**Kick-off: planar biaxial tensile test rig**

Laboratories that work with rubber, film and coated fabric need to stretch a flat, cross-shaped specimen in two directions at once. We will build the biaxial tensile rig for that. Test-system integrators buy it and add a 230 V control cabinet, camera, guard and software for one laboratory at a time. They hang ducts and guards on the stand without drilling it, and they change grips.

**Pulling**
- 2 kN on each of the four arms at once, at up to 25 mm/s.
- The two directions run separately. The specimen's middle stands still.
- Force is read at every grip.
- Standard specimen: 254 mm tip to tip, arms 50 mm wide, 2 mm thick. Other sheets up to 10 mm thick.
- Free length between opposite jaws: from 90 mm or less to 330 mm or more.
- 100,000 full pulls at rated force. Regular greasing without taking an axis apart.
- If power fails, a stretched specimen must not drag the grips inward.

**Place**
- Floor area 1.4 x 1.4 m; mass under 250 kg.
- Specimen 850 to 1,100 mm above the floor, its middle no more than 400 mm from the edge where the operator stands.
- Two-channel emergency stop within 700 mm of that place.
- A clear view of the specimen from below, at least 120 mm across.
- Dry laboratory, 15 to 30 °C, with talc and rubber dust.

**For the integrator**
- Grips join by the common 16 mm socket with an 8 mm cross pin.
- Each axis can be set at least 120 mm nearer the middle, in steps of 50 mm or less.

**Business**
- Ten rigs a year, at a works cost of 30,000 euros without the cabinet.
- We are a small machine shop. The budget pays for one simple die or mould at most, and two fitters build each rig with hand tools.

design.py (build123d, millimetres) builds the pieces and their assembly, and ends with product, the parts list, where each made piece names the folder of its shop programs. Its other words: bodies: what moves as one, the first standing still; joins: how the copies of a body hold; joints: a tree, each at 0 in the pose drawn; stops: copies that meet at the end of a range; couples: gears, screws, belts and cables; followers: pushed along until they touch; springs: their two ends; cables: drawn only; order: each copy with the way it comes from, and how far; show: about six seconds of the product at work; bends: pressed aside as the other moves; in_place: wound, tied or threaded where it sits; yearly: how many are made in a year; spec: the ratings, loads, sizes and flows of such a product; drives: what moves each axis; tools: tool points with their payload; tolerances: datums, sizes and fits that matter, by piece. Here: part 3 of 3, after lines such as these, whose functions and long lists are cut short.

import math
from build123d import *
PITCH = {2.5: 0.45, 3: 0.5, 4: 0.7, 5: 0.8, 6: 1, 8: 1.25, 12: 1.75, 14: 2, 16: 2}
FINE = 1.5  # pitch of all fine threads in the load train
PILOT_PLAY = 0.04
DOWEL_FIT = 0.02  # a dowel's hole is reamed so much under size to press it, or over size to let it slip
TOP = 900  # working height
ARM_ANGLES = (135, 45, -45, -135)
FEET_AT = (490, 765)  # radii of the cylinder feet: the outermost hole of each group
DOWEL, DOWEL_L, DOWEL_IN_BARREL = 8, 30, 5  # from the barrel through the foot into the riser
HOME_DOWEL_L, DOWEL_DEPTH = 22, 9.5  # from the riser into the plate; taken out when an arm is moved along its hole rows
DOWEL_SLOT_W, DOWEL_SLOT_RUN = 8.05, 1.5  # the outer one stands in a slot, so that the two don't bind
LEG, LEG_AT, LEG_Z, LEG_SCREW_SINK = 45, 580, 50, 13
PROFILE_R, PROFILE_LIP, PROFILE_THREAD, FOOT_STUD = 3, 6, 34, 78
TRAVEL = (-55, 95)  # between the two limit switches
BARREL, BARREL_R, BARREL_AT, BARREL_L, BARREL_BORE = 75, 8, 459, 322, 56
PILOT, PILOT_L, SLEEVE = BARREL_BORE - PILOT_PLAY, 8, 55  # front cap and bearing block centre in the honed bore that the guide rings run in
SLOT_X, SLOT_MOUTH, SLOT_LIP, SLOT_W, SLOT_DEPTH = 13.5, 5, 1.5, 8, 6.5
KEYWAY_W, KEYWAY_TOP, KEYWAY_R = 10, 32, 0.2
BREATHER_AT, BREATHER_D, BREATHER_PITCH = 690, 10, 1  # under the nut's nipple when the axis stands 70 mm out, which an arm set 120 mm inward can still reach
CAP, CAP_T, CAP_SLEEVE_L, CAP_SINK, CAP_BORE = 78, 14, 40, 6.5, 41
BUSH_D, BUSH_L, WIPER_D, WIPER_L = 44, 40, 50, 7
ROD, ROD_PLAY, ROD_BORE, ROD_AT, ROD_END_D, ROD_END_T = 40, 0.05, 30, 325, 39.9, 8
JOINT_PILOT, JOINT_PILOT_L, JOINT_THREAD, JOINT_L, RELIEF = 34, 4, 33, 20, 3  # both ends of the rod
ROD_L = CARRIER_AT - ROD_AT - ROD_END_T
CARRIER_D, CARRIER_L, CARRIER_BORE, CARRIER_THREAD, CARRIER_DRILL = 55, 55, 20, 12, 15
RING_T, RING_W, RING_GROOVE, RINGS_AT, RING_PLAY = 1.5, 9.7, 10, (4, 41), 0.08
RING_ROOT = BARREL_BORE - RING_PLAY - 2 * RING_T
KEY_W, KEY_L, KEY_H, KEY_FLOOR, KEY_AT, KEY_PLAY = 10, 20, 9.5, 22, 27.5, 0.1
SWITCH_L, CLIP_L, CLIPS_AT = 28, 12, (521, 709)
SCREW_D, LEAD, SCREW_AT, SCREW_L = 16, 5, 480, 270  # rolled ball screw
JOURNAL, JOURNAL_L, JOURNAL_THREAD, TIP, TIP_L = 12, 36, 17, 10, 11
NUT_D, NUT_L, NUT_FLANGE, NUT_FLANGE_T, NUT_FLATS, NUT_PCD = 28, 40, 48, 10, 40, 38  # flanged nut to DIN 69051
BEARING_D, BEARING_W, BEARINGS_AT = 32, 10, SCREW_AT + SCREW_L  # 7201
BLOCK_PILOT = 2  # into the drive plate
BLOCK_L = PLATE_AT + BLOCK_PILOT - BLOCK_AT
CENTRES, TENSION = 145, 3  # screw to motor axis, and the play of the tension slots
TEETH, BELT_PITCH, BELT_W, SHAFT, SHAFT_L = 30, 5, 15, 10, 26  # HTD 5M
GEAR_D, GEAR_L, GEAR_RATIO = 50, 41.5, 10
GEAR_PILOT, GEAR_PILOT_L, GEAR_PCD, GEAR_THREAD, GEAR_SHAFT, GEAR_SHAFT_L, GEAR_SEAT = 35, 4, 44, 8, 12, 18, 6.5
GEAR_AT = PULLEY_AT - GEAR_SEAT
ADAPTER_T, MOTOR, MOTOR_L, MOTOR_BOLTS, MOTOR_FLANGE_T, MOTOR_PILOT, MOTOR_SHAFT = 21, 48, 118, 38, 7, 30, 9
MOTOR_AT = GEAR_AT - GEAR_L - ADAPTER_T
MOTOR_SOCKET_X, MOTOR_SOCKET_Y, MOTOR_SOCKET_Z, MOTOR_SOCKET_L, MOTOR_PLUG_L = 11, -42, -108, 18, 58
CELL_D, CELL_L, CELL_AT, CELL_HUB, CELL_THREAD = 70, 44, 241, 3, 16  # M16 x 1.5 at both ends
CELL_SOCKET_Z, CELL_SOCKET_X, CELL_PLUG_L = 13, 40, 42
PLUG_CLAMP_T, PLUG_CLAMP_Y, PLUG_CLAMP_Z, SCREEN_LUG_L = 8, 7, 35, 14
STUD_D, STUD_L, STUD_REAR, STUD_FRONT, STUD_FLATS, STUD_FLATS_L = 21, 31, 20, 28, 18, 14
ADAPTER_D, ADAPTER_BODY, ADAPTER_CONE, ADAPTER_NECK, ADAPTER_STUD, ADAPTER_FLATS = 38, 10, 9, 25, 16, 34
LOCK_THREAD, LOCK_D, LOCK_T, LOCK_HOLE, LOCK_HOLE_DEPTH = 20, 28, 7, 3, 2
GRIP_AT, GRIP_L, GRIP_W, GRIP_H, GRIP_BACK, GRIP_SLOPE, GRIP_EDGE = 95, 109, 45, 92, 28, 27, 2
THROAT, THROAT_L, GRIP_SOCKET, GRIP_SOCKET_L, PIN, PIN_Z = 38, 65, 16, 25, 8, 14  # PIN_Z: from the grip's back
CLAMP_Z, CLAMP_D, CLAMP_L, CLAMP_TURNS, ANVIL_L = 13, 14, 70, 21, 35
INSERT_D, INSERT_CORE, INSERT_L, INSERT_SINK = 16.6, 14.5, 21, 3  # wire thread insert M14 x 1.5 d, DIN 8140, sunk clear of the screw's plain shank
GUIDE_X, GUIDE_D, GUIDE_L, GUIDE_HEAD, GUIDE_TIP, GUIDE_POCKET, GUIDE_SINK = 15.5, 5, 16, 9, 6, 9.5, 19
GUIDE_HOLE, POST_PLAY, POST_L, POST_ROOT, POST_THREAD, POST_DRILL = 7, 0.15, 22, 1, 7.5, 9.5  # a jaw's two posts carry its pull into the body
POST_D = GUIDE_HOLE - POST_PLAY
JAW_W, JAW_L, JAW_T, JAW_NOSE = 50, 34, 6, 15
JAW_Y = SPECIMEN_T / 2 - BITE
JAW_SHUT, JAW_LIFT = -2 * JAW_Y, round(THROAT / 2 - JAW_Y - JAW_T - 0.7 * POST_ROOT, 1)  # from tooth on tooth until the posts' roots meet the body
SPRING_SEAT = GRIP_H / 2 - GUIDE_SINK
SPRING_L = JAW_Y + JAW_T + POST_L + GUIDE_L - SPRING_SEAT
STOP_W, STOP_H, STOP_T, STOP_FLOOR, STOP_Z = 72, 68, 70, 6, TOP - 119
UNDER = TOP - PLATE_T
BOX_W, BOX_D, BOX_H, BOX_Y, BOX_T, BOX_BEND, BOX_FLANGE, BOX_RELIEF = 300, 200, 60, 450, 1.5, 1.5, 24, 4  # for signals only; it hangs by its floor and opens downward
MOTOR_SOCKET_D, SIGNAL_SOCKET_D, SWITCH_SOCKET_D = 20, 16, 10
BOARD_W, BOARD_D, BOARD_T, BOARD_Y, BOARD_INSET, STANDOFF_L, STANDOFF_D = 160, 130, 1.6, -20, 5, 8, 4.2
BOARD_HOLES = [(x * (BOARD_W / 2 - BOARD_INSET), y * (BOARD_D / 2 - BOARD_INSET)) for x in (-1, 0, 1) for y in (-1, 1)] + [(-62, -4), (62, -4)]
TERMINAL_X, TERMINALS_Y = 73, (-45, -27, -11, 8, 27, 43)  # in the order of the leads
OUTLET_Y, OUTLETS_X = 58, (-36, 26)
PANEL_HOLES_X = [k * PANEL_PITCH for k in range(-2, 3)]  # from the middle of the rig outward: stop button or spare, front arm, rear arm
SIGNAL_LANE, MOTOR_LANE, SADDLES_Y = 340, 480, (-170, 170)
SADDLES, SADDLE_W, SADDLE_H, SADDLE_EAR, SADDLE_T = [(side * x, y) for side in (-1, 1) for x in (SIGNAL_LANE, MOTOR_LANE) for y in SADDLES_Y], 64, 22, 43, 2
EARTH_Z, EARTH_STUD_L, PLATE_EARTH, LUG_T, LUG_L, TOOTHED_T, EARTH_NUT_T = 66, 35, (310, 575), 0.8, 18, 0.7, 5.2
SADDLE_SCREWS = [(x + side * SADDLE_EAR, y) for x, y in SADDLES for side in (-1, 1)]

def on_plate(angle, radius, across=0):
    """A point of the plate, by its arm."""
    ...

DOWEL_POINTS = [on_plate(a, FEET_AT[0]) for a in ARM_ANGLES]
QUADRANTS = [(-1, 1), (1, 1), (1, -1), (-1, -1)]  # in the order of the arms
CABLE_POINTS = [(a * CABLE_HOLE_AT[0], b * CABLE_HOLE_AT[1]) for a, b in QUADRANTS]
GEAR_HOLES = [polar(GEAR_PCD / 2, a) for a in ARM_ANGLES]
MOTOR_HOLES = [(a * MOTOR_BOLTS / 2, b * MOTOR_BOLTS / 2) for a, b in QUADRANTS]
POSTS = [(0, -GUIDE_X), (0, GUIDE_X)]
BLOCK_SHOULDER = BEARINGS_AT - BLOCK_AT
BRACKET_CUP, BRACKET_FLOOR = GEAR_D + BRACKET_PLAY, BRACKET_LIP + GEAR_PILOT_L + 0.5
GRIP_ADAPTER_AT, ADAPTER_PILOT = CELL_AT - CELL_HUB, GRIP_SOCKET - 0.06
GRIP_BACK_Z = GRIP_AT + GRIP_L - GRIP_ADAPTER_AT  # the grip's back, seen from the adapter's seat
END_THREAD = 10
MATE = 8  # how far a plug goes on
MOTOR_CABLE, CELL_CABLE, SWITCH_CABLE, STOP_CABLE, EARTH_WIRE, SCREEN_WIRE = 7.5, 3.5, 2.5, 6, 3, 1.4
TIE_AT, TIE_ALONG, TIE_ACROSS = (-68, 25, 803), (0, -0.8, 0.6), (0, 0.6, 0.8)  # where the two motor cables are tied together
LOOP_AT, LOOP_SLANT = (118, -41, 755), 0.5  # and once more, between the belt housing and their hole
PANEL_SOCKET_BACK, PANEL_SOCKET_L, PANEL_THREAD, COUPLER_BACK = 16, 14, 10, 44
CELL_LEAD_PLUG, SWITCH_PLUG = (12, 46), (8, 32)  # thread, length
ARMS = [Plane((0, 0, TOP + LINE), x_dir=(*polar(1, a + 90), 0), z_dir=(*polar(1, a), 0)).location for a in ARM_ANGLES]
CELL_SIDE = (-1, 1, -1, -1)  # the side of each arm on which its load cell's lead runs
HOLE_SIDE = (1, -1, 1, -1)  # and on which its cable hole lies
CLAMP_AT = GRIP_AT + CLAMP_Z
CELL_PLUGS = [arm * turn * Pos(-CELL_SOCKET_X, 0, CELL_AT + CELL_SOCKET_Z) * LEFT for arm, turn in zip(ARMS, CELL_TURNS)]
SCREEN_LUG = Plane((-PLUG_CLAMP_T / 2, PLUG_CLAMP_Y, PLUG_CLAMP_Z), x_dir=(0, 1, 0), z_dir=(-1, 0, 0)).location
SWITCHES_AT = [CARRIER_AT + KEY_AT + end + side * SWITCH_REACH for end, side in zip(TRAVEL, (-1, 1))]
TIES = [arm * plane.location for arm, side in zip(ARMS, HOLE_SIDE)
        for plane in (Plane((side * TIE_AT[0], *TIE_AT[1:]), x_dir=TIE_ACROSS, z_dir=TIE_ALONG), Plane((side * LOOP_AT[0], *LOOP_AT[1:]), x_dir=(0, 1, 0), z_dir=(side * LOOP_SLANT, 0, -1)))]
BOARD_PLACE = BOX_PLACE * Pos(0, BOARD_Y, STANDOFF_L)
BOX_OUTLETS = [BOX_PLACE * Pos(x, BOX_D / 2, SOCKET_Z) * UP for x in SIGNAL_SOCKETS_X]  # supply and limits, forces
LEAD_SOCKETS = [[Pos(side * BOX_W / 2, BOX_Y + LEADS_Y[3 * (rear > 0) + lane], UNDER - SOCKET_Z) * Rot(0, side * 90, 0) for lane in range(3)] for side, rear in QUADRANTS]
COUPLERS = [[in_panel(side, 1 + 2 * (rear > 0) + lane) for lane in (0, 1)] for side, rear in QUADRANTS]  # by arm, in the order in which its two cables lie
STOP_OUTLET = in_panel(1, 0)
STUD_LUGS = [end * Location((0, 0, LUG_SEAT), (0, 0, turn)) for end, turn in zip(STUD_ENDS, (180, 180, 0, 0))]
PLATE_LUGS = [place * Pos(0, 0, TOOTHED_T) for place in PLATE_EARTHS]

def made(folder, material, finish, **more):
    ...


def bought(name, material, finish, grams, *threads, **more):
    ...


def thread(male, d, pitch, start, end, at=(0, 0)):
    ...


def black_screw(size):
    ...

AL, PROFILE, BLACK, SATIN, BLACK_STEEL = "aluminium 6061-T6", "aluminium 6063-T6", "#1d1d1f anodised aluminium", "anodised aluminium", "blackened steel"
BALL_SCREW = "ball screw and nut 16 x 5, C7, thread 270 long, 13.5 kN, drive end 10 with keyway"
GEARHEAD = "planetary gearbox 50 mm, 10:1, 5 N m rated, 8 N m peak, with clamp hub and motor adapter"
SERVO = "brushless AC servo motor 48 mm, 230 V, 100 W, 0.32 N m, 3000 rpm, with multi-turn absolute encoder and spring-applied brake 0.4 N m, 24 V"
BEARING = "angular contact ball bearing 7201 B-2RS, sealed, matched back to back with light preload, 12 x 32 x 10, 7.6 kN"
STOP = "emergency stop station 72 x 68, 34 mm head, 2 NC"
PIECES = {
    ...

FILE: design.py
    "Cell stud": made("cell_stud", "alloy steel 42CrMo4", BLACK_STEEL, threads=[thread(True, CELL_THREAD, FINE, RELIEF, STUD_REAR), thread(True, CELL_THREAD, FINE, -STUD_L - STUD_FRONT, -STUD_L - RELIEF)]),
    "Grip adapter": made("grip_adapter", "alloy steel 42CrMo4", BLACK_STEEL, threads=[thread(True, CELL_THREAD, FINE, RELIEF, ADAPTER_STUD), thread(True, LOCK_THREAD, FINE, GRIP_BACK_Z + 0.5, -ADAPTER_BODY - ADAPTER_CONE - RELIEF)]),
    "Lock ring": made("lock_ring", "steel C45", BLACK_STEEL, threads=[thread(False, LOCK_THREAD, FINE, 0, LOCK_T)]),
    "Grip body": made("grip_body", AL, "#2b2c2e anodised aluminium"),
    "Jaw": made("jaw", "stainless steel 420", "stainless steel"),
    "Jaw spring": made("jaw_spring", "spring steel", "steel"),
    "Specimen": bought("cruciform test specimen, rubber sheet 2 mm, arms 50 wide", "rubber", "#bd432c rubber", 50, prop=True),
    "Connector box": made("connector_box", "galvanised steel DX51D", "zinc steel"),
    "Box lid": made("box_lid", "galvanised steel DX51D", "zinc steel"),
    "Outlet panel": made("outlet_panel", "galvanised steel DX51D", "zinc steel"),
    "Amplifier board": made("amplifier_board", "FR4", "green"),
    "Rail screw": {"bought": "ISO4762 M12x55"},
    "Plate screw": {"bought": "ISO4762 M12x50"},
    "Mounting screw": black_screw("ISO4762 M8x45"),
    "Foot screw": {"bought": "ISO4762 M6x20"},
    "Cap screw": {"bought": "ISO4762 M6x20", "finish": "stainless steel"},
    "Drive plate screw": {"bought": "ISO4762 M6x20"},
    "Box screw": {"bought": "ISO4762 M6x12"},
    "Panel screw": {"bought": "ISO4762 M6x16"},
    "Lid screw": {"bought": "ISO4762 M4x8"},
    "Housing screw": {"bought": "ISO4762 M4x20"},
    "Eccentric screw": {"bought": "ISO4762 M5x16"},
    "Facing screw": {"bought": "ISO4762 M2.5x5", "finish": "stainless steel"},
    "Screen screw": {"bought": "ISO4762 M2.5x5", "finish": "stainless steel"},
    "Clinch nut": {"bought": "CLINCH M4"},
    "Earth screw": {"bought": "ISO4762 M6x12", "finish": "zinc steel"},
    "Saddle screw": {"bought": "ISO4762 M6x12"},
    "Nut screw": {"bought": "ISO4762 M5x20"},
    "Block screw": {"bought": "ISO4762 M5x16"},
    "Cover screw": black_screw("ISO7380 M5x50"),
    "Bracket screw": black_screw("ISO4762 M5x12"),
    "Gearhead screw": {"bought": "ISO4762 M4x16"},
    "Motor screw": black_screw("ISO4762 M4x20"),
    "Stop box screw": {"bought": "ISO4762 M4x16"},
    "Pulley screw with thread lock": {"bought": "ISO4762 M4x12"},
    "Gearhead pulley screw with thread lock": {"bought": "ISO4762 M4x20"},
    "Board screw": {"bought": "ISO4762 M3x6"},
    "Clamp screw": black_screw("ISO4762 M14x70"),
    "Anvil screw with thread lock": black_screw("ISO4026 M14x35"),
    "Levelling nut": {"bought": "ISO4032 M12"},
    "Earth stud": {"bought": "ROD M6x35", "finish": "zinc steel"},
    "Earth nut": {"bought": "ISO4032 M6", "finish": "zinc steel"},
    "Jam nut": {"bought": "ISO4035 M16x1.5"},
    "Bracket washer": {"bought": "ISO7089 M5"},
    "Box washer": {"bought": "ISO7089 M6"},
    "Foot dowel": {"bought": "ISO2338 8x30"},
    "Home dowel": {"bought": "ISO2338 8x22"},
    "Housing dowel": {"bought": "ISO2338 4x12"},
    "Magnet": {"bought": "MAGNET 6x3"},
    "Standoff": {"bought": "STANDOFF M3x8"},
    "Pulley washer": bought("thick shaft end washer 4.3 x 16 x 3, zinc-plated steel C45", "steel C45", "zinc steel", 4.4),
    "Shaft key": bought("parallel key DIN6885 A 3 x 3 x 16, steel C45", "steel C45", "steel", 1.1),
    "Gearhead key": bought("parallel key DIN6885 A 4 x 4 x 14, steel C45", "steel C45", "steel", 1.7),
    "Toothed washer": bought("serrated lock washer DIN 6798 A 6.4", "spring steel", "zinc steel", 0.4),
    "Earth lug": bought("bare ring lug M6, 1.5 to 2.5 mm2", "copper", "tin", 1.2),
    "Circlip": bought("shaft circlip DIN 471 10 x 1, groove 9.6 x 1.1", "spring steel", BLACK_STEEL, 0.4, flexible=True),
    "Guide screw": bought("shoulder screw 5 x 16, M4 x 6, stainless", "stainless steel", "stainless steel", 5, thread(True, 4, PITCH[4], 0, -GUIDE_TIP)),
    "Thread insert": bought("wire thread insert M14 x 21, DIN 8140 A, stainless", "stainless steel", "stainless steel", 6, thread(True, INSERT_D, PITCH[CLAMP_D], 0, INSERT_L), thread(False, CLAMP_D, PITCH[CLAMP_D], 0, INSERT_L)),
    "Screen lug": bought("insulated ring lug M2.5, 0.5 to 1.5 mm2", "copper", "#d2451e plastic", 0.4),
    "Levelling foot": bought("rigid steel machine mount, stud M12, base 80, 500 kg", "steel", "zinc steel", 220, thread(True, 12, PITCH[12], 27, FOOT_STUD)),
    "Slot nut": bought("slide-in slot stone for slot 10, M4, steel", "mild steel", "zinc steel", 20, thread(False, 4, PITCH[4], 3, -6)),
    "Slot cover": bought("slot cover strip for a 5 mm T-slot, cut to length", "PVC", "#70747e plastic", 5),
    "Cable clip": bought("snap-in cable clip for a 5 mm T-slot", "PA6", "#70747e plastic", 0.2, flexible=True),
    "Limit switch": bought("drop-in magnetic limit switch for a T-slot, Hall element facing the slot's floor, 2.5 mT of either pole, PNP, NC, 24 V 10 mA, with clamp screw and three-core lead", "PA6", "#c9b23c plastic", 3),
    "Breather": bought("sintered bronze breather plug M10x1", "brass", "brass", 9, thread(True, BREATHER_D, BREATHER_PITCH, 0, -8)),
    "Rod bush": bought("wrapped composite bush 40 x 44 x 40", "mild steel strip with sintered bronze and PTFE lining", "tin-plated steel", 79),
    "Wiper": bought("rod wiper 40 x 50 x 7, NBR, press-in", "rubber NBR", "black rubber", 8),
    "Front bumper": bought("rubber bumper ring 54 x 42 x 5, 90 Shore A", "rubber NBR", "black rubber", 6),
    "Rear bumper": bought("rubber bumper ring 28 x 18 x 10, 90 Shore A", "rubber NBR", "black rubber", 5),
    "Guide ring": bought("piston guide strip 9.7 x 1.5, PTFE with bronze, cut from the roll", "PTFE", "brown plastic", 7, flexible=True),
    "Grease nipple": bought("grease nipple M6, DIN 3405 A, flush", "steel", "zinc steel", 2, thread(True, 6, PITCH[6], 0, -5)),
    "Ball screw": bought(BALL_SCREW, "bearing steel", "bright steel", 450, thread(True, JOURNAL, 1, JOURNAL_L - JOURNAL_THREAD, JOURNAL_L), thread(False, 4, PITCH[4], JOURNAL_L + SHAFT_L, JOURNAL_L + SHAFT_L - END_THREAD)),
    "Ball nut": bought(BALL_SCREW, "bearing steel", "grey steel", 220, {"male": False, "d": 6, "pitch": PITCH[6], "from": [0, -NUT_FLATS / 2, NUT_FLANGE_T / 2], "to": [0, 7 - NUT_FLATS / 2, NUT_FLANGE_T / 2]}),
    "Bearing outer ring": bought(BEARING, "bearing steel", "steel", 26),
    "Bearing inner ring": bought(BEARING, "bearing steel", "steel", 11),
    "Shaft lock nut": bought("self-locking slotted bearing nut M12x1, 22 x 8", "steel", BLACK_STEEL, 14, thread(False, JOURNAL, 1, 0, 8)),
    "Pulley": bought("timing pulley HTD 5M, 30 teeth, 15 mm belt, hub 22, bore 10, keyway, two flanges", "aluminium 6061", "aluminium", 90),
    "Gearhead pulley": bought("timing pulley HTD 5M, 30 teeth, 15 mm belt, hub 22, bore 12, keyway, no flanges", "aluminium 6061", "aluminium", 82),
    "Belt": bought("timing belt HTD 5M, 5 mm pitch, 15 wide, endless, 440 long, 88 teeth", "rubber", "black rubber", 22, flexible=True),
    "Gearhead housing": bought(GEARHEAD, "steel", BLACK_STEEL, 330, *[thread(False, 4, PITCH[4], 0, -GEAR_THREAD, at) for at in GEAR_HOLES]),
    "Gearhead adapter": bought(GEARHEAD, "aluminium", "aluminium", 100, *[thread(False, 4, PITCH[4], -GEAR_L - ADAPTER_T, 15 - GEAR_L - ADAPTER_T, at) for at in MOTOR_HOLES]),
    "Gearhead output": bought(GEARHEAD, "steel", "steel", 160, thread(False, 4, PITCH[4], GEAR_SEAT + GEAR_SHAFT_L, GEAR_SEAT + GEAR_SHAFT_L - END_THREAD)),
    "Gearhead input": bought(GEARHEAD, "steel", "steel", 55),
    "Servo motor": bought(SERVO, "aluminium", "black paint", 660),
    "Motor rotor": bought(SERVO, "steel", "steel", 165),
    "Motor brake": bought(SERVO, "steel", "steel", 190),
    "Motor socket": bought(SERVO, "zinc", "nickel", 30, thread(True, 17, 1, 10, MOTOR_SOCKET_L + MATE)),
    "Feedback socket": bought(SERVO, "zinc", "nickel", 30, thread(True, 17, 1, 10, MOTOR_SOCKET_L + MATE)),
    "Motor plug": bought("circular cable plug M17, power insert with one wide key, 6 + PE, female, 630 V 9 A, shielded", "zinc", "nickel", 55, thread(False, 17, 1, 0, MATE)),
    "Feedback plug": bought("circular cable plug M17, signal insert with three narrow keys, 12 pins, female, 60 V 3 A, shielded", "zinc", "nickel", 55, thread(False, 17, 1, 0, MATE)),
    "Load cell": bought("tension and compression load cell 5 kN, safe overload 150 %, 350 ohm, 2 mV/V, M16x1.5", "aluminium", "black paint", 520, thread(False, CELL_THREAD, FINE, -CELL_HUB, 19 - CELL_HUB), thread(False, CELL_THREAD, FINE, CELL_L - 19, CELL_L),
                        {"male": True, "d": 14, "pitch": 1, "from": [-CELL_SOCKET_X, 0, CELL_SOCKET_Z], "to": [-CELL_SOCKET_X - 7, 0, CELL_SOCKET_Z]}),
    "Cell plug": bought("keyed circular cable plug, shell 10, 6 pins, with cable clamp", "aluminium", "#77776b paint", 18, thread(False, 14, 1, 0, 7),
                        {"male": False, "d": 2.5, "pitch": PITCH[2.5], "from": [-PLUG_CLAMP_T / 2, PLUG_CLAMP_Y, PLUG_CLAMP_Z], "to": [PLUG_CLAMP_T / 2, PLUG_CLAMP_Y, PLUG_CLAMP_Z]}),
    "Grip pin": bought("detent pin 8 x 45 with knob and sprung ball, stainless, 30 kN double shear", "stainless steel 304", "stainless steel", 34),
    "Motor outlet": bought("panel cable connector M17, power insert with one wide key, 6 + PE, male, 630 V 9 A, shielded, with cable clamp, M20x1.5", "zinc", "nickel", 65, thread(True, MOTOR_SOCKET_D, FINE, 0, PANEL_THREAD)),
    "Feedback outlet": bought("panel cable connector M17, signal insert with three narrow keys, 12 pins, male, 60 V 3 A, shielded, with cable clamp, M20x1.5", "zinc", "nickel", 65, thread(True, MOTOR_SOCKET_D, FINE, 0, PANEL_THREAD)),
    "Stop outlet": bought("panel cable connector M12 A, 4 pins, male, 60 V 4 A, with cable clamp, M20x1.5", "zinc", "nickel", 55, thread(True, MOTOR_SOCKET_D, FINE, 0, PANEL_THREAD)),
    "Motor outlet nut": bought("hex lock nut M20x1.5, 24 across flats, 3 high", "brass", "nickel", 4, thread(False, MOTOR_SOCKET_D, FINE, 0, 3)),
    "Signal outlet": bought("panel connector M12 A, 12 pins, male, 30 V 1.5 A, M16x1.5", "zinc", "nickel", 20, thread(True, SIGNAL_SOCKET_D, FINE, 0, -PANEL_THREAD)),
    "Force outlet": bought("panel socket M12 A, 8 pins, female, 30 V 2 A, shielded, M16x1.5", "zinc", "nickel", 20, thread(True, SIGNAL_SOCKET_D, FINE, 0, -PANEL_THREAD)),
    "Bridge socket": bought("panel socket M12 B, 5 pins, female, 60 V 4 A, shielded, M16x1.5", "zinc", "nickel", 20, thread(True, SIGNAL_SOCKET_D, FINE, 0, -PANEL_THREAD), thread(False, CELL_LEAD_PLUG[0], 1, PANEL_SOCKET_L, PANEL_SOCKET_L - MATE)),
    "Bridge plug": bought("circular cable plug M12 B, 5 pins, straight, 60 V 4 A, shielded", "zinc", "nickel", 30, thread(True, CELL_LEAD_PLUG[0], 1, 0, 1 - MATE)),
    "Limit socket": bought("panel socket M8 A, 3 pins, female, 60 V 3 A, M10x0.75", "zinc", "nickel", 9, thread(True, SWITCH_SOCKET_D, 0.75, 0, -PANEL_THREAD), thread(False, SWITCH_PLUG[0], 1, PANEL_SOCKET_L, PANEL_SOCKET_L - MATE)),
    "Limit socket nut": bought("hex lock nut M10x0.75, 13 across flats, 2.5 high", "brass", "nickel", 1.4, thread(False, SWITCH_SOCKET_D, 0.75, 0, 2.5)),
    "Limit plug": bought("circular cable plug M8 A, 3 pins, straight, 60 V 3 A", "zinc", "nickel", 10, thread(True, SWITCH_PLUG[0], 1, 0, 1 - MATE)),
    "Signal outlet nut": bought("hex lock nut M16x1.5, 19 across flats, 2.8 high", "brass", "nickel", 3, thread(False, SIGNAL_SOCKET_D, FINE, 0, 2.8)),
    "Cable tie": bought("nylon cable tie 2.5 wide, closed round two cables", "PA6", "white plastic", 0.3, flexible=True),
    "Cable saddle": bought("cable saddle 64 x 22, two holes", "mild steel", "zinc steel", 36),
    "Emergency stop box": bought(STOP, "ABS", "grey plastic", 110),
    "Emergency stop button": bought(STOP, "PA6", "#d2451e plastic", 14),
}


def of(piece, k, count=1, only=None):
    """Names of the copies of a piece on arm k, which has count of them."""
    return [f"{piece}-{k * count + n + 1}" for n in range(count) if only is None or n in only]


def every(piece, count):
    return of(piece, 0, count)


def point(k, x, y, z):
    return [round(v, 3) for v in (ARMS[k] * Pos(x, y, z)).position]


def way(k, x, y, z):
    return [round(v, 6) for v in ((ARMS[k] * Pos(x, y, z)).position - ARMS[k].position).normalized()]


def put(copies, side=None, travel=None):
    return {"put": copies, **({"from": list(side), "travel": travel} if side else {})}


def arm_bodies(k):
    n = k + 1
    single = ("Rod", "Rod end", "Nut carrier", "Guide key", "Magnet", "Ball nut", "Grease nipple", "Cell stud", "Jam nut", "Load cell", "Cell plug", "Screen lug", "Screen screw",
              "Grip adapter", "Lock ring", "Grip body", "Grip pin", "Thread insert", "Anvil screw with thread lock")
    return {
        f"rod {n}": [f"{piece}-{n}" for piece in single] + of("Guide ring", k, 2) + of("Nut screw", k, 6) + of("Jaw", k, 2, [1]) + of("Guide screw", k, 4, [2, 3]) + of("Facing screw", k, 4, [2, 3]) + of("Jaw spring", k, 4),
        f"screw {n}": [f"{piece}-{n}" for piece in ("Ball screw", "Tip bushing", "Circlip", "Shaft lock nut", "Pulley", "Shaft key", "Pulley screw with thread lock")] + of("Bearing inner ring", k, 2) + of("Pulley washer", k, 2, [0]),
        f"gear {n}": [f"{piece}-{n}" for piece in ("Gearhead output", "Gearhead pulley", "Gearhead key", "Gearhead pulley screw with thread lock")] + of("Pulley washer", k, 2, [1]),
        f"rotor {n}": [f"Motor rotor-{n}", f"Gearhead input-{n}"],
        f"jaw {n}": of("Jaw", k, 2, [0]) + of("Guide screw", k, 4, [0, 1]) + of("Facing screw", k, 4, [0, 1]),
        f"clamp {n}": [f"Clamp screw-{n}"],
    }

def arm_joins(k):
    n = k + 1
    return [
        # Bush and wiper are sold oversize for their H7 and H8 bores, and are drawn at their fitted size
        [f"Rod bush-{n}", f"Front cap-{n}", "press"], [f"Wiper-{n}", f"Front cap-{n}", "press"], [f"Front bumper-{n}", f"Front cap-{n}", "glue"],
        [f"Rear bumper-{n}", f"Bearing block-{n}", "glue"], [f"Magnet-{n}", f"Nut carrier-{n}", "glue"], [f"Circlip-{n}", f"Ball screw-{n}", "snap"],
        [f"Gearhead input-{n}", f"Motor rotor-{n}", "clamp"], [f"Grip pin-{n}", f"Grip body-{n}", "snap"],
        [f"Grip pin-{n}", f"Grip adapter-{n}", "snap"],  # a slip fit: the pin's sprung ball only ducks through this hole, and catches outside the grip body
        *[[dowel, foot, "press"] for dowel, foot in zip(of("Foot dowel", k, 2), of("Cylinder foot", k, 2))],
        *[[dowel, f"Drive plate-{n}", "press"] for dowel in of("Housing dowel", k, 2)],
        *[[switch, f"Barrel-{n}", "clamp"] for switch in of("Limit switch", k, 2)],
        *[[clip, f"Barrel-{n}", "snap"] for clip in of("Cable clip", k, 2)],
        *[[gasket, f"Belt housing-{n}", "glue"] for gasket in of("Cover gasket", k, 2)],
    ]


def arm_joints(k):
    n, out, up = k + 1, way(k, 0, 0, 1), [0, 0, 1]
    return [
        {"name": f"A{n}", "type": "slide", "on": "frame", "moves": f"rod {n}", "at": point(k, 0, 0, BARREL_AT), "axis": out, "range": list(TRAVEL)},
        {"name": f"screw {n}", "type": "hinge", "on": "frame", "moves": f"screw {n}", "at": point(k, 0, 0, BEARINGS_AT + BEARING_W), "axis": out},
        {"name": f"gear {n}", "type": "hinge", "on": "frame", "moves": f"gear {n}", "at": point(k, 0, CENTRES, GEAR_AT), "axis": out},
        {"name": f"rotor {n}", "type": "hinge", "on": "frame", "moves": f"rotor {n}", "at": point(k, 0, CENTRES, MOTOR_AT), "axis": out},
        # 15 N m on the clamp screw holds the rated pull; 20 N m is the most allowed, and presses with 7 kN, a third of what the body bears
        {"name": f"clamp {n}", "type": "screw", "on": f"rod {n}", "moves": f"clamp {n}", "at": point(k, 0, SPRING_SEAT, CLAMP_AT), "axis": up, "pitch": PITCH[CLAMP_D], "range": [360 * JAW_SHUT / PITCH[CLAMP_D], 360 * CLAMP_TURNS], "comes_out": True},
        {"name": f"jaw {n}", "type": "slide", "on": f"rod {n}", "moves": f"jaw {n}", "at": point(k, 0, SPRING_SEAT, CLAMP_AT), "axis": up, "range": [JAW_SHUT, JAW_LIFT]},
    ]


def arm_couples(k):
    n = k + 1
    return [
        {"follows": f"screw {n}", "drive": f"A{n}", "ratio": -360 / LEAD, "between": [f"Ball screw-{n}", f"Ball nut-{n}"], "unit": True},
        {"follows": f"gear {n}", "drive": f"screw {n}", "between": [f"Gearhead pulley-{n}", f"Pulley-{n}"], "belt": f"Belt-{n}"},
        {"follows": f"rotor {n}", "drive": f"gear {n}", "ratio": GEAR_RATIO, "between": [f"Gearhead input-{n}", f"Gearhead output-{n}"], "unit": True},
    ]


def arm_order(k):
    """The retainer, both ends of the rod (50 N m) and the cell stud's rear thread go in with thread lock.

    The shaft's lock nut is tightened by its socket in the open block, before the retainer goes in.
    Rod and rod end go on by hand; both threads are then tightened at once, by the rod end's flats against the carrier. The rod's own flats take a spanner only with the rod end in.
    The bracket's screws stay finger-tight until the eccentric has drawn the belt to 100 N, when a strand sounds 150 Hz.
    Each limit switch is clamped where it trips 0.1 to 0.5 mm past the end of the travel.
    The jam nut is tightened last, with the grip lying level on a 30 mm gauge block on the plate.
    """
    n = k + 1
    back, front, up, down, side = way(k, 0, 0, 1), way(k, 0, 0, -1), [0, 0, 1], [0, 0, -1], way(k, 1, 0, 0)
    outers, inners = of("Bearing outer ring", k, 2), of("Bearing inner ring", k, 2)
    (upper, lower), post_in, out_of_mouth = of("Jaw", k, 2), JAW_Y + JAW_T + POST_L - THROAT / 2 + 0.3, [40 * v for v in front]

    def one(*pieces):
        return [f"{piece}-{n}" for piece in pieces]

    def group(name, *steps):
        return {"group": f"{name} {n}", "steps": list(steps)}

    return [
        group("block", put(one("Bearing block")), put(one("Rear bumper"), front, 10), *[put([outer, inner], back, 40) for outer, inner in zip(outers, inners)]),
        group("screw unit", put(one("Ball screw", "Ball nut")), put(one("Grease nipple"), down, 10), put(one("Nut carrier"), front, 160), put(of("Nut screw", k, 6), back, 25),
              put([f"@block {n}"], back, 100), put(one("Shaft lock nut"), back, 50), put(one("Bearing retainer"), back, 50),
              put(one("Tip bushing"), front, 15), put(one("Circlip"), front, 5), put(one("Rod"), front, 100), put(one("Rod end"), front, 25),
              {"put": of("Guide ring", k, 2), "in_place": "wound"}, put(one("Magnet"), side, 8), put(one("Guide key"), up, 10)),
        group("cap", put(one("Front cap")), put(one("Rod bush"), back, 45), put(one("Wiper"), front, 10), put(one("Front bumper"), back, 10)),
        group("motor", put(one("Servo motor", "Motor rotor", "Motor brake", "Motor socket", "Feedback socket")), put(one("Gearhead housing", "Gearhead adapter", "Gearhead output", "Gearhead input"), back, 25),
              put(of("Motor screw", k, 4), front, 135), put(one("Gearhead key"), up, 5), put(one("Motor plug", "Feedback plug"), back, 10)),
        group("housing", put(one("Belt housing")), put(of("Cover gasket", k, 2, [0]), front, 6), put(of("Cover gasket", k, 2, [1]), back, 6)),
        group("grip", put(one("Grip body")), put(one("Thread insert"), up, 30),
              {"put": [upper], "path": [[0, 0, -post_in], out_of_mouth]}, {"put": [lower], "path": [[0, 0, post_in], out_of_mouth], "aside": {upper: [0, 0, post_in + 1]}},
              put(of("Facing screw", k, 4), front, 10), put(of("Jaw spring", k, 4, [0, 1]), up, 25), put(of("Guide screw", k, 4, [0, 1]), up, 30),
              put(of("Jaw spring", k, 4, [2, 3]), down, 25), put(of("Guide screw", k, 4, [2, 3]), down, 30), put(one("Anvil screw with thread lock"), down, 45), put(one("Clamp screw"), up, 45)),
        *[{"group": f"foot {n}{letter}", "steps": [put([foot]), put([dowel], up, DOWEL_L)]} for letter, foot, dowel in zip("ab", of("Cylinder foot", k, 2), of("Foot dowel", k, 2))],
        group("arm", put(one("Barrel")), put(of("Slot cover", k, 2), front, BARREL_L + 5),
              put([f"@screw unit {n}"], back, 470), put([f"@cap {n}"], front, 190), put(of("Cap screw", k, 4), front, 30),
              put(one("Drive plate"), back, 35), put(of("Block screw", k, 4), back, 25), put(of("Drive plate screw", k, 4), back, 30), put(of("Housing dowel", k, 2), back, 10),
              put(one("Gearhead bracket"), back, 25), put(of("Bracket washer", k, 4), back, 5), put(of("Bracket screw", k, 4), back, 15),
              put(one("Shaft key"), up, 5), put([f"@motor {n}"], front, 35), put(of("Gearhead screw", k, 4), back, 25), put(one("Pulley", "Gearhead pulley"), back, 30),
              put(of("Pulley washer", k, 2), back, 5), put(one("Pulley screw with thread lock", "Gearhead pulley screw with thread lock"), back, 25),
              put(one("Belt eccentric"), back, 30), {"put": one("Belt"), "in_place": "wound"}, put(one("Eccentric screw"), back, 35),
              put([f"@housing {n}"], back, 45), put(of("Housing screw", k, 2), back, 50), put(one("Belt cover"), back, 5), put(of("Cover screw", k, 6), back, 55),
              put(of("Limit switch", k, 2), side, 10), put(of("Cable clip", k, 2), up, 8),
              put(one("Breather"), down, 12), put([f"@foot {n}a"], down, 10), put([f"@foot {n}b"], down, 30), put(of("Foot screw", k, 4), down, 30),
              put(one("Cell stud"), front, 25), put(one("Jam nut"), front, 30), put(one("Load cell"), front, 20), put(one("Cell plug"), way(k, CELL_SIDE[k], 0, 0), 10), put(one("Screen lug"), front, 5), put(one("Screen screw"), front, 10),
              put(one("Grip adapter"), front, 20), put(one("Lock ring"), front, 35), put([f"@grip {n}"], front, 30), put(one("Grip pin"), side, 55)),
        put(of("Home dowel", k, 2), up, 15), put(of("Riser", k, 2), up, 20), put([f"@arm {n}"], up, 120), put(of("Mounting screw", k, 4), up, 50),
    ]


SIDES = (0, 0, 1), (0, 0, -1), (0, 1, 0), (0, -1, 0), (-1, 0, 0), (1, 0, 0)


def stand_order():
    legs = every("Rear leg", 2) + every("Front leg", 2)
    up, down, rear, front, left, right = SIDES
    steps = [{"group": f"leg {k + 1}", "steps": [put([leg]), {"group": f"levelling foot {k + 1}", "steps": [put(of("Levelling foot", k)), put(of("Levelling nut", k), up, 45)]},
                                                   put([f"@levelling foot {k + 1}"], down, 35)]} for k, leg in enumerate(legs)]
    return steps + [
        put(["@leg 1"]), put(["Rail-3"], right, 20), put(["Rail screw-5"], left, 75), put(["Rail-1"], front, 20), put(["Rail screw-2"], rear, 75),
        put(["@leg 2"], right, 20), put(["Rail screw-6"], right, 75), put(["Rail-2"], front, 20), put(["Rail screw-4"], rear, 75),
        put(["@leg 3"], front, 20), put(["@leg 4"], front, 20), put(["Rail screw-1", "Rail screw-3"], front, 75),
        put(every("Slot nut", 2), up, 130), put(["Base plate-1"], up, 20), put(every("Plate screw", 4), up, 70), put(["Centre cover-1"], up, 25),
    ]


def electrics_order():
    up, down, rear, front, left, right = SIDES

    def stud_end(n, side):
        return [put([copy], side, 20) for copy in (f"Toothed washer-{n}", f"Earth nut-{n}", f"Earth lug-{n}", f"Toothed washer-{n + 4}", f"Earth nut-{n + 4}")]

    sockets, plugs = [], []
    for k, (side, _) in enumerate(QUADRANTS):
        sockets += [put(of("Bridge socket", k) + of("Limit socket", k, 2), (side, 0, 0), 20), put(of("Signal outlet nut", k + 2) + of("Limit socket nut", k, 2), (-side, 0, 0), 20)]
        plugs.append(put(of("Bridge plug", k) + of("Limit plug", k, 2), (side, 0, 0), 10))
    return [
        {"group": "box", "steps": [put(["Connector box-1"]), put(every("Standoff", len(BOARD_HOLES)), up, 12), put(every("Clinch nut", 4), up, 5),
                                   put(["Signal outlet-1", "Force outlet-1"], rear, 20), put(every("Signal outlet nut", 2), front, 20), *sockets,
                                   put(["Amplifier board-1"], down, 70), put(every("Board screw", len(BOARD_HOLES)), down, 70)]},
        *[{"group": f"panel {n}", "steps": [put([f"Outlet panel-{n}"]), put([f"Earth stud-{n}"], rear, 25), *stud_end(2 * n - 1, rear), *stud_end(2 * n, front)]} for n in (1, 2)],
        put(["@box"], down, 20), put(["@panel 1"], down, 20), put(["@panel 2"], down, 20), put(every("Box washer", 8), down, BOX_H + 5), put(every("Box screw", 4) + every("Panel screw", 4), down, BOX_H + 15),
        put(["Box lid-1"], down, 10), put(every("Lid screw", 4), down, 15), *plugs,
        put(every("Motor outlet", 4) + every("Feedback outlet", 4) + ["Stop outlet-1"], front, 25), put(every("Motor outlet nut", 9), rear, 20),
        put(every("Cable saddle", len(SADDLES)), down, 10), put(every("Saddle screw", len(SADDLE_SCREWS)), down, 20),
        put(["Emergency stop box-1", "Emergency stop button-1"], left, 20), put(every("Stop box screw", 2), left, 90),
        put(["Toothed washer-9", "Toothed washer-10"], down, 5), put(["Earth lug-5", "Earth lug-6"], down, 5), put(every("Earth screw", 2), down, 15), {"put": every("Cable tie", len(TIES)), "in_place": "tied"},
    ]


def cable(d, finish, stations):
    """A cable through (body, place) or (body, place, direction); where no direction is given, it follows its neighbours."""
    places, through = [Vector(*s[1]) for s in stations], []
    for i, station in enumerate(stations):
        heading = Vector(*station[2]) if len(station) > 2 else (places[i] - places[i - 1]).normalized() + (places[i + 1] - places[i]).normalized()
        through.append([station[0], [round(v, 2) for v in places[i]], [round(v, 4) for v in heading.normalized()]])
    return {"d": d, "finish": finish, "through": through}


def on_arm(k, *stations, body="frame"):
    return [(body, point(k, *s[:3]), *([way(k, *s[3])] if len(s) > 3 else [])) for s in stations]


def at_place(place, spot, heading, body="frame"):
    """A cable's station, given in the coordinates of a copy."""
    return body, (place * Pos(*spot)).position, (place * Pos(*heading)).position - place.position


def down_the_hole(k, across, along):
    (side, rear), (x, y) = QUADRANTS[k], CABLE_POINTS[k]
    return [("frame", (x + side * across, y + rear * along, z), (0, 0, -1)) for z in (TOP - 8, UNDER - 2)]


def in_saddles(x):
    return [("frame", (x, y, UNDER - SADDLE_H + 5), (0, 1, 0)) for y in SADDLES_Y]


def to_panel(k, lane):
    """A motor's cable keeps to the outer side of its hole and of the plate, and ends in its outlet."""
    side, rear = QUADRANTS[k]
    stations = down_the_hole(k, *((8, -16), (18, -8))[lane])
    x, y, _ = stations[-1][1]
    if rear < 0:
        lane_x = side * (MOTOR_LANE + (-10, 2)[lane])
        stations += [("frame", ((3 * x + lane_x) / 4, y + 50, UNDER - 42), (-side, 2, 0)), *in_saddles(lane_x), ("frame", (lane_x, 440, UNDER - 22), (0, 1, 0))]
    else:
        stations += [("frame", (x, y + 55, UNDER - 50), (0, 1, 0))]
    return stations + [at_place(COUPLERS[k][lane], (0, 0, -COUPLER_BACK), (0, 0, 1))]


def to_box(k, lane, plug):
    """A sensor's lead keeps to the inner side, crosses the motors' cables only square, and ends in its plug at the box."""
    side, rear = QUADRANTS[k]
    stations, socket = down_the_hole(k, *((-20, -4), (-16, 6), (-8, 14))[lane]), LEAD_SOCKETS[k][lane]
    x, y, _ = stations[-1][1]
    stations += [("frame", (x - side * 45, y, UNDER - 50), (-side, 0, 0))]
    if rear < 0:
        stations += in_saddles(side * (SIGNAL_LANE + (-24, -14, -6)[lane]))
    return stations + [at_place(socket, (0, 0, PANEL_SOCKET_L + plug[1] + out), (0, 0, -1)) for out in (25, 0)]


def arm_cables(k):
    hole, cell, along = HOLE_SIDE[k], CELL_SIDE[k], (0, 0, 1)
    cables, plug_y, plug_z = [], CENTRES + MOTOR_SOCKET_Y, MOTOR_AT + MOTOR_SOCKET_Z + MOTOR_SOCKET_L + MOTOR_PLUG_L
    for lane, start in enumerate(([(-MOTOR_SOCKET_X, plug_y, plug_z, along), (-38, 96, 735), (-68, 55, 785)], [(MOTOR_SOCKET_X, plug_y, plug_z, along), (-18, 90, 750), (-64, 45, 778)])):
        tied = (*(Vector(TIE_AT) + Vector(TIE_ACROSS) * (0.5 - lane) * MOTOR_CABLE), TIE_ALONG)
        loop = [tied, (-66, -2 - 10 * lane, 826), (-30, -32 - 9 * lane, 856), (30, -40 - 9 * lane, 853), (82, -41 - 9 * lane, 810),
                (LOOP_AT[0], LOOP_AT[1] + (0.5 - lane) * MOTOR_CABLE, LOOP_AT[2], (hole * LOOP_SLANT, 0, -1)), (140, -34 - 9 * lane, 705)]
        stations = on_arm(k, *[(hole * s[0], *s[1:]) for s in start + loop])
        cables.append(cable(MOTOR_CABLE, "#e0762c rubber", stations + to_panel(k, lane)))
    slot_y, slot_x = BARREL / 2 - SLOT_DEPTH + CELL_CABLE / 2, cell * SLOT_X
    leads = [(CELL_CABLE, on_arm(k, (cell * (CELL_SOCKET_X + CELL_PLUG_L), 0, CELL_AT + CELL_SOCKET_Z, (cell, 0, 0)), (cell * 135, 25, 290), body=f"rod {k + 1}")
              + on_arm(k, (cell * 110, 62, 375), (slot_x, 52, 462, (0, -0.4, 1)), (slot_x, slot_y, 515, along), (slot_x, slot_y, 715, along), (slot_x, 47, 752, (0, 0.3, 1)),
                       (hole * 22 + slot_x, 50, 772, (hole, 0, 0)), (hole * 62, 20, 765), (hole * 100, -40, 690)))]
    for lane, at in enumerate(SWITCHES_AT):
        stations = [(slot_y, 0, at + SWITCH_L / 2, along)] + [(slot_y, 0, 630, along), (41, 0, 660, along), (42, 2, 700, along)] * (lane == 0)
        stations += [(46 + 3 * lane, 0, 735, (0.5, -0.3, 1)), (54 + 3 * lane, -24, 742 - 3 * lane, (0, -1, -0.4))]
        stations += [(95, -55 - 4 * lane, 690)] if hole > 0 else [(25, -58 - 4 * lane, 725, (-1, 0, -0.2)), (-85, -56 - 4 * lane, 680)]
        leads.append((SWITCH_CABLE, on_arm(k, *stations)))
    for lane, (d, stations) in enumerate(leads):
        cables.append(cable(d, "#c4c6c4 rubber", stations + to_box(k, lane, SWITCH_PLUG if lane else CELL_LEAD_PLUG)))
    plug, rod = CELL_PLUGS[k], f"rod {k + 1}"
    screen = [at_place(plug, (0, 2.5, CELL_PLUG_L), (0, 0.3, 1), rod), at_place(plug, (-2, 22, CELL_PLUG_L + 11), (0, 1, 0), rod), at_place(plug * SCREEN_LUG, (SCREEN_LUG_L, 0, SCREEN_WIRE / 2 + LUG_T), (-1, 0, 0), rod)]
    return cables + [cable(SCREEN_WIRE, "black plastic", screen)]


def box_cables():
    """From the backs of the box's sockets to the board's terminals."""
    back, mouth = (0, 0, -PANEL_SOCKET_BACK), BOARD_T + 3
    cables = [cable(5, "grey rubber", [at_place(BOARD_PLACE, (x, OUTLET_Y + 3, mouth), (0, 1, 0)), at_place(outlet, back, (0, 0, 1))]) for x, outlet in zip(OUTLETS_X, BOX_OUTLETS)]
    for (side, rear), sockets in zip(QUADRANTS, LEAD_SOCKETS):
        for lane, socket in enumerate(sockets):
            terminal = at_place(BOARD_PLACE, (-side * (TERMINAL_X + 3), TERMINALS_Y[3 * (rear > 0) + lane], mouth), (-side, 0, 0))
            cables.append(cable(SWITCH_CABLE if lane else CELL_CABLE, "grey rubber", [terminal, at_place(socket, back, (0, 0, 1))]))
    return cables


def stop_cable():
    rear, lane_x = (0, 1, 0), SIGNAL_LANE + 22
    return cable(STOP_CABLE, "grey rubber", [("frame", (LEG_AT - (LEG + STOP_T) / 2, STOP_W / 2 + 16 - LEG_AT, STOP_Z), rear), ("frame", (440, -360, STOP_Z), (-0.7, 1, 0)), *in_saddles(lane_x),
                                             ("frame", (lane_x, 420, UNDER - 20), rear), at_place(STOP_OUTLET, (0, 0, -COUPLER_BACK), (0, 0, 1))])


def earth_wires():
    """From each panel's stud, past its outlets, to a screw of its own in the plate."""
    mouth, clear = [(x, 0, EARTH_WIRE / 2 + LUG_T) for x in (LUG_L - 3, PANEL_HOLES_X[-1])]
    return [cable(EARTH_WIRE, "green-yellow plastic", [at_place(stud, mouth, (1, 0, 0)), at_place(stud, clear, (1, 0, 0)), at_place(plate, mouth, (-1, 0, 0))]) for stud, plate in zip(STUD_LUGS[1::2], PLATE_LUGS)]


FOUR = range(len(ARMS))
FORCE, SPEED = 2000, 25  # N on each axis; mm/s at 3000 rpm


def pull(first, second, seconds):
    """Opposite grips move alike, so that the middle of the specimen stands still."""
    return {"move": {"A1": first, "A3": first, "A2": second, "A4": second}, "seconds": seconds}


def clamps(turns, seconds):
    return {"move": {f"clamp {k + 1}": 360 * turns for k in FOUR}, "seconds": seconds}


def fit(at, d, size, **more):
    return {"at": list(at), "d": d, "size": size, **more}


def flanks(place, width, band):
    """The two faces, across y, of a slot or key whose middle lies at place."""
    return [{"at": [round(v, 3) for v in (place * Pos(0, side * width / 2, 0)).position], "place": band} for side in (-1, 1)]


SPIGOT = JOINT_PILOT - PILOT_PLAY
FITS = {
    "Base plate": [fit((x, y, -DOWEL_DEPTH / 2), DOWEL + DOWEL_FIT, "H8") for x, y in DOWEL_POINTS]
    + [fit((*on_plate(a, FEET_AT[1] + DOWEL_SLOT_RUN / 2), -DOWEL_DEPTH / 2), DOWEL_SLOT_W, "H10") for a in ARM_ANGLES],  # the slots' width
    "Barrel": [fit((0, 0, BARREL_L / 3), BARREL_BORE, "H8", ra=0.4)] + flanks(Location((0, KEYWAY_TOP - 2, BARREL_L / 2), (0, 0, 90)), KEYWAY_W, 0.02),
    "Front cap": [fit((0, 0, CAP_T + CAP_SLEEVE_L - BUSH_L / 2), BUSH_D, "H7", ra=1.6), fit((0, 0, WIPER_L / 2), WIPER_D, "H8"), fit((PILOT / 2, 0, CAP_T + PILOT_L / 2), PILOT, "h7")],
    "Rod": [fit(((ROD - ROD_PLAY) / 2, 0, ROD_L / 2), ROD - ROD_PLAY, "h7", ra=0.4)] + [fit((0, 0, z), JOINT_PILOT, "H8") for z in (JOINT_PILOT_L / 2, ROD_L - JOINT_PILOT_L / 2)],
    "Rod end": [fit((SPIGOT / 2, 0, JOINT_PILOT_L / 2), SPIGOT, "h7")],
    "Nut carrier": [fit((SPIGOT / 2, 0, -JOINT_PILOT_L / 2), SPIGOT, "h7"), fit((0, 0, CARRIER_L - NUT_L / 2), NUT_D, "H7")] + [fit((RING_ROOT / 2, 0, z + RING_GROOVE / 2), RING_ROOT, "h7") for z in RINGS_AT],
    "Guide key": flanks(Pos(0, 0, KEY_H / 2), KEY_W - KEY_PLAY, 0.02),
    "Bearing block": [fit((0, 0, BLOCK_SHOULDER + BEARING_W), BEARING_D, "H7", ra=0.8), fit((PILOT / 2, 0, BLOCK_L - PILOT_L / 2), PILOT, "h7")],
    "Drive plate": [fit((0, 0, BLOCK_PILOT / 2), BARREL_BORE, "H8")],
    "Gearhead bracket": [fit((0, 0, BRACKET_FLOOR - 2), GEAR_PILOT, "H7")],
    "Grip adapter": [fit((0, ADAPTER_PILOT / 2, GRIP_BACK_Z - PIN_Z / 2), ADAPTER_PILOT, "h8"), fit((ADAPTER_PILOT / 4, 0, GRIP_BACK_Z - PIN_Z), PIN, "H8")],
    "Grip body": [fit((GRIP_L - PIN_Z, 0, GRIP_W / 3), PIN, "H8"), fit((GRIP_L - PIN_Z / 2, 0, 0), GRIP_SOCKET, "H8")]
    + [fit((CLAMP_Z, side * (THROAT / 2 + SPRING_SEAT) / 2, z), GUIDE_HOLE, "H8", position=0.05) for side in (-1, 1) for _, z in POSTS],
    "Jaw": [fit((POST_D / 2, y, JAW_T + POST_L / 2), POST_D, "h9", position=0.08) for _, y in POSTS],
}

product = {
    "name": "Biaxial cruciform tensile test rig",
    "yearly": 10,
    "pieces": PIECES,
    "bodies": {"frame": ["Base plate-1"], **{name: copies for k in FOUR for name, copies in arm_bodies(k).items()}},
    "joins": [join for k in FOUR for join in arm_joins(k)] + [["Centre cover-1", "Base plate-1", "rests"]]
    # The standoffs are self-clinching: the knurled heads that grip the sheet are not drawn
    + [[standoff, "Connector box-1", "press"] for standoff in every("Standoff", len(BOARD_HOLES))] + [[nut, "Connector box-1", "press"] for nut in every("Clinch nut", 4)],
    "joints": [joint for k in FOUR for joint in arm_joints(k)],
    "stops": [{"joint": f"jaw {k + 1}", "at": at, "between": [f"Jaw-{2 * k + 1}", other]} for k in FOUR for at, other in ((JAW_SHUT, f"Jaw-{2 * k + 2}"), (JAW_LIFT, f"Grip body-{k + 1}"))],
    "couples": [couple for k in FOUR for couple in arm_couples(k)],
    "followers": [{"joint": f"jaw {k + 1}", "between": [f"Jaw-{2 * k + 1}", f"Clamp screw-{k + 1}"], "toward": 1} for k in FOUR],
    "springs": [{"copy": spring, "from": [f"rod {k + 1}", point(k, x, SPRING_SEAT, CLAMP_AT)], "to": [f"jaw {k + 1}", point(k, x, SPRING_SEAT + SPRING_L, CLAMP_AT)]}
                for k in FOUR for spring, x in zip(of("Jaw spring", k, 4), (-GUIDE_X, GUIDE_X))],
    "bends": [["Specimen-1", f"Grip body-{k + 1}"] for k in FOUR],
    # 2.5 kN asks 2.3 N m of the gearhead and 0.25 N m of the motor. The drives give 1.3 A at most: 0.49 N m, 4.7 N m at the gearhead, and 5 kN.
    # At 3 kN either way the board's overload trip has the drives brake. From full speed against a stiff specimen the force then ends at 4.6 kN, within the load cells' 5 kN.
    # The brake's 0.4 N m holds an axis without power; 2.5 kN turns the rotor back with 0.16 N m.
    "drives": [{"joint": f"A{k + 1}", "by": [f"Servo motor-{k + 1}", f"Motor rotor-{k + 1}"], "rated": 2500, "peak": 5000, "speed": SPEED, "brake": True} for k in FOUR],
    "tools": [{"on": f"Grip body-{k + 1}", "at": point(k, 0, THROAT / 2, CLAMP_AT), "payload_kg": 1} for k in FOUR],
    # Supply, all from the control cabinet, which holds the main switch and the breakers, and whose cables plug into the outlets under the rear edge:
    #   motor rail: four servo drives on 230 V AC, 0.85 A rated and 1.3 A peak each -> Motor outlet -> screened orange cable 4 x 0.5 + 2 x 0.25 mm2 -> Motor plug -> Servo motor
    #   brake rail: 24 V DC, 0.3 A from each drive's brake output, through the safety relay -> the thin pair of the same cable -> Motor brake
    #   encoder rail: 8 V, 0.15 A from each drive -> Feedback outlet -> screened orange cable -> Feedback plug -> the motor's absolute encoder
    #   24 V DC, 0.3 A -> Signal outlet -> Amplifier board -> Limit sockets -> eight Limit switches; their signals and the overload trip return by the same outlet to the drives' limit and quick stop inputs
    #   5 V, 60 mA from the board's regulator -> Bridge sockets -> four Load cells -> the board's four amplifiers -> Force outlet -> controller, which takes off the zero and divides by the 5 V
    #   screens: a load cell's lead is screened from the lug on its plug to the shell of its Bridge socket and on to the board, whose screws bond it to the box. No motor cable enters the box.
    #   protective earth: each motor by the earth core of its own cable; one conductor from the cabinet to each Earth stud -> Outlet panel and base plate -> the box, by its screws
    #   stop circuit: 24 V, two channels, Emergency stop -> Stop outlet -> safety relay. The drives brake at once; 0.1 s later the relay drops the brakes, and then takes the torque off.
    #   The brakes also close when the power fails. There are no fans.
    "cables": [lead for k in FOUR for lead in arm_cables(k)] + box_cables() + [stop_cable()] + earth_wires(),
    "order": stand_order() + [step for k in FOUR for step in arm_order(k)] + electrics_order() + [{"put": ["Specimen-1"], "in_place": "threaded"}],  # the limp sheet is laid into the four open grips
    "show": [clamps(4, 0.5), pull(-32, -32, 1.3), clamps(0, 0.5), pull(32, 32, 2.6), pull(32, 0, 1.3), pull(0, 0, 1.3)],
    "tolerances": {piece: {"general": "ISO 2768-mK", "features": features} for piece, features in FITS.items()},
    "spec": {
        "grams": 195000,
        "volts": 230, "watts": 900,  # four drives at their peak, with brakes and controls
        "loads": [{"on": f"Grip body-{k + 1}", "newtons": FORCE, "way": way(k, 0, 0, -1), "at": point(k, 0, 0, CLAMP_AT)} for k in FOUR],
    },
}
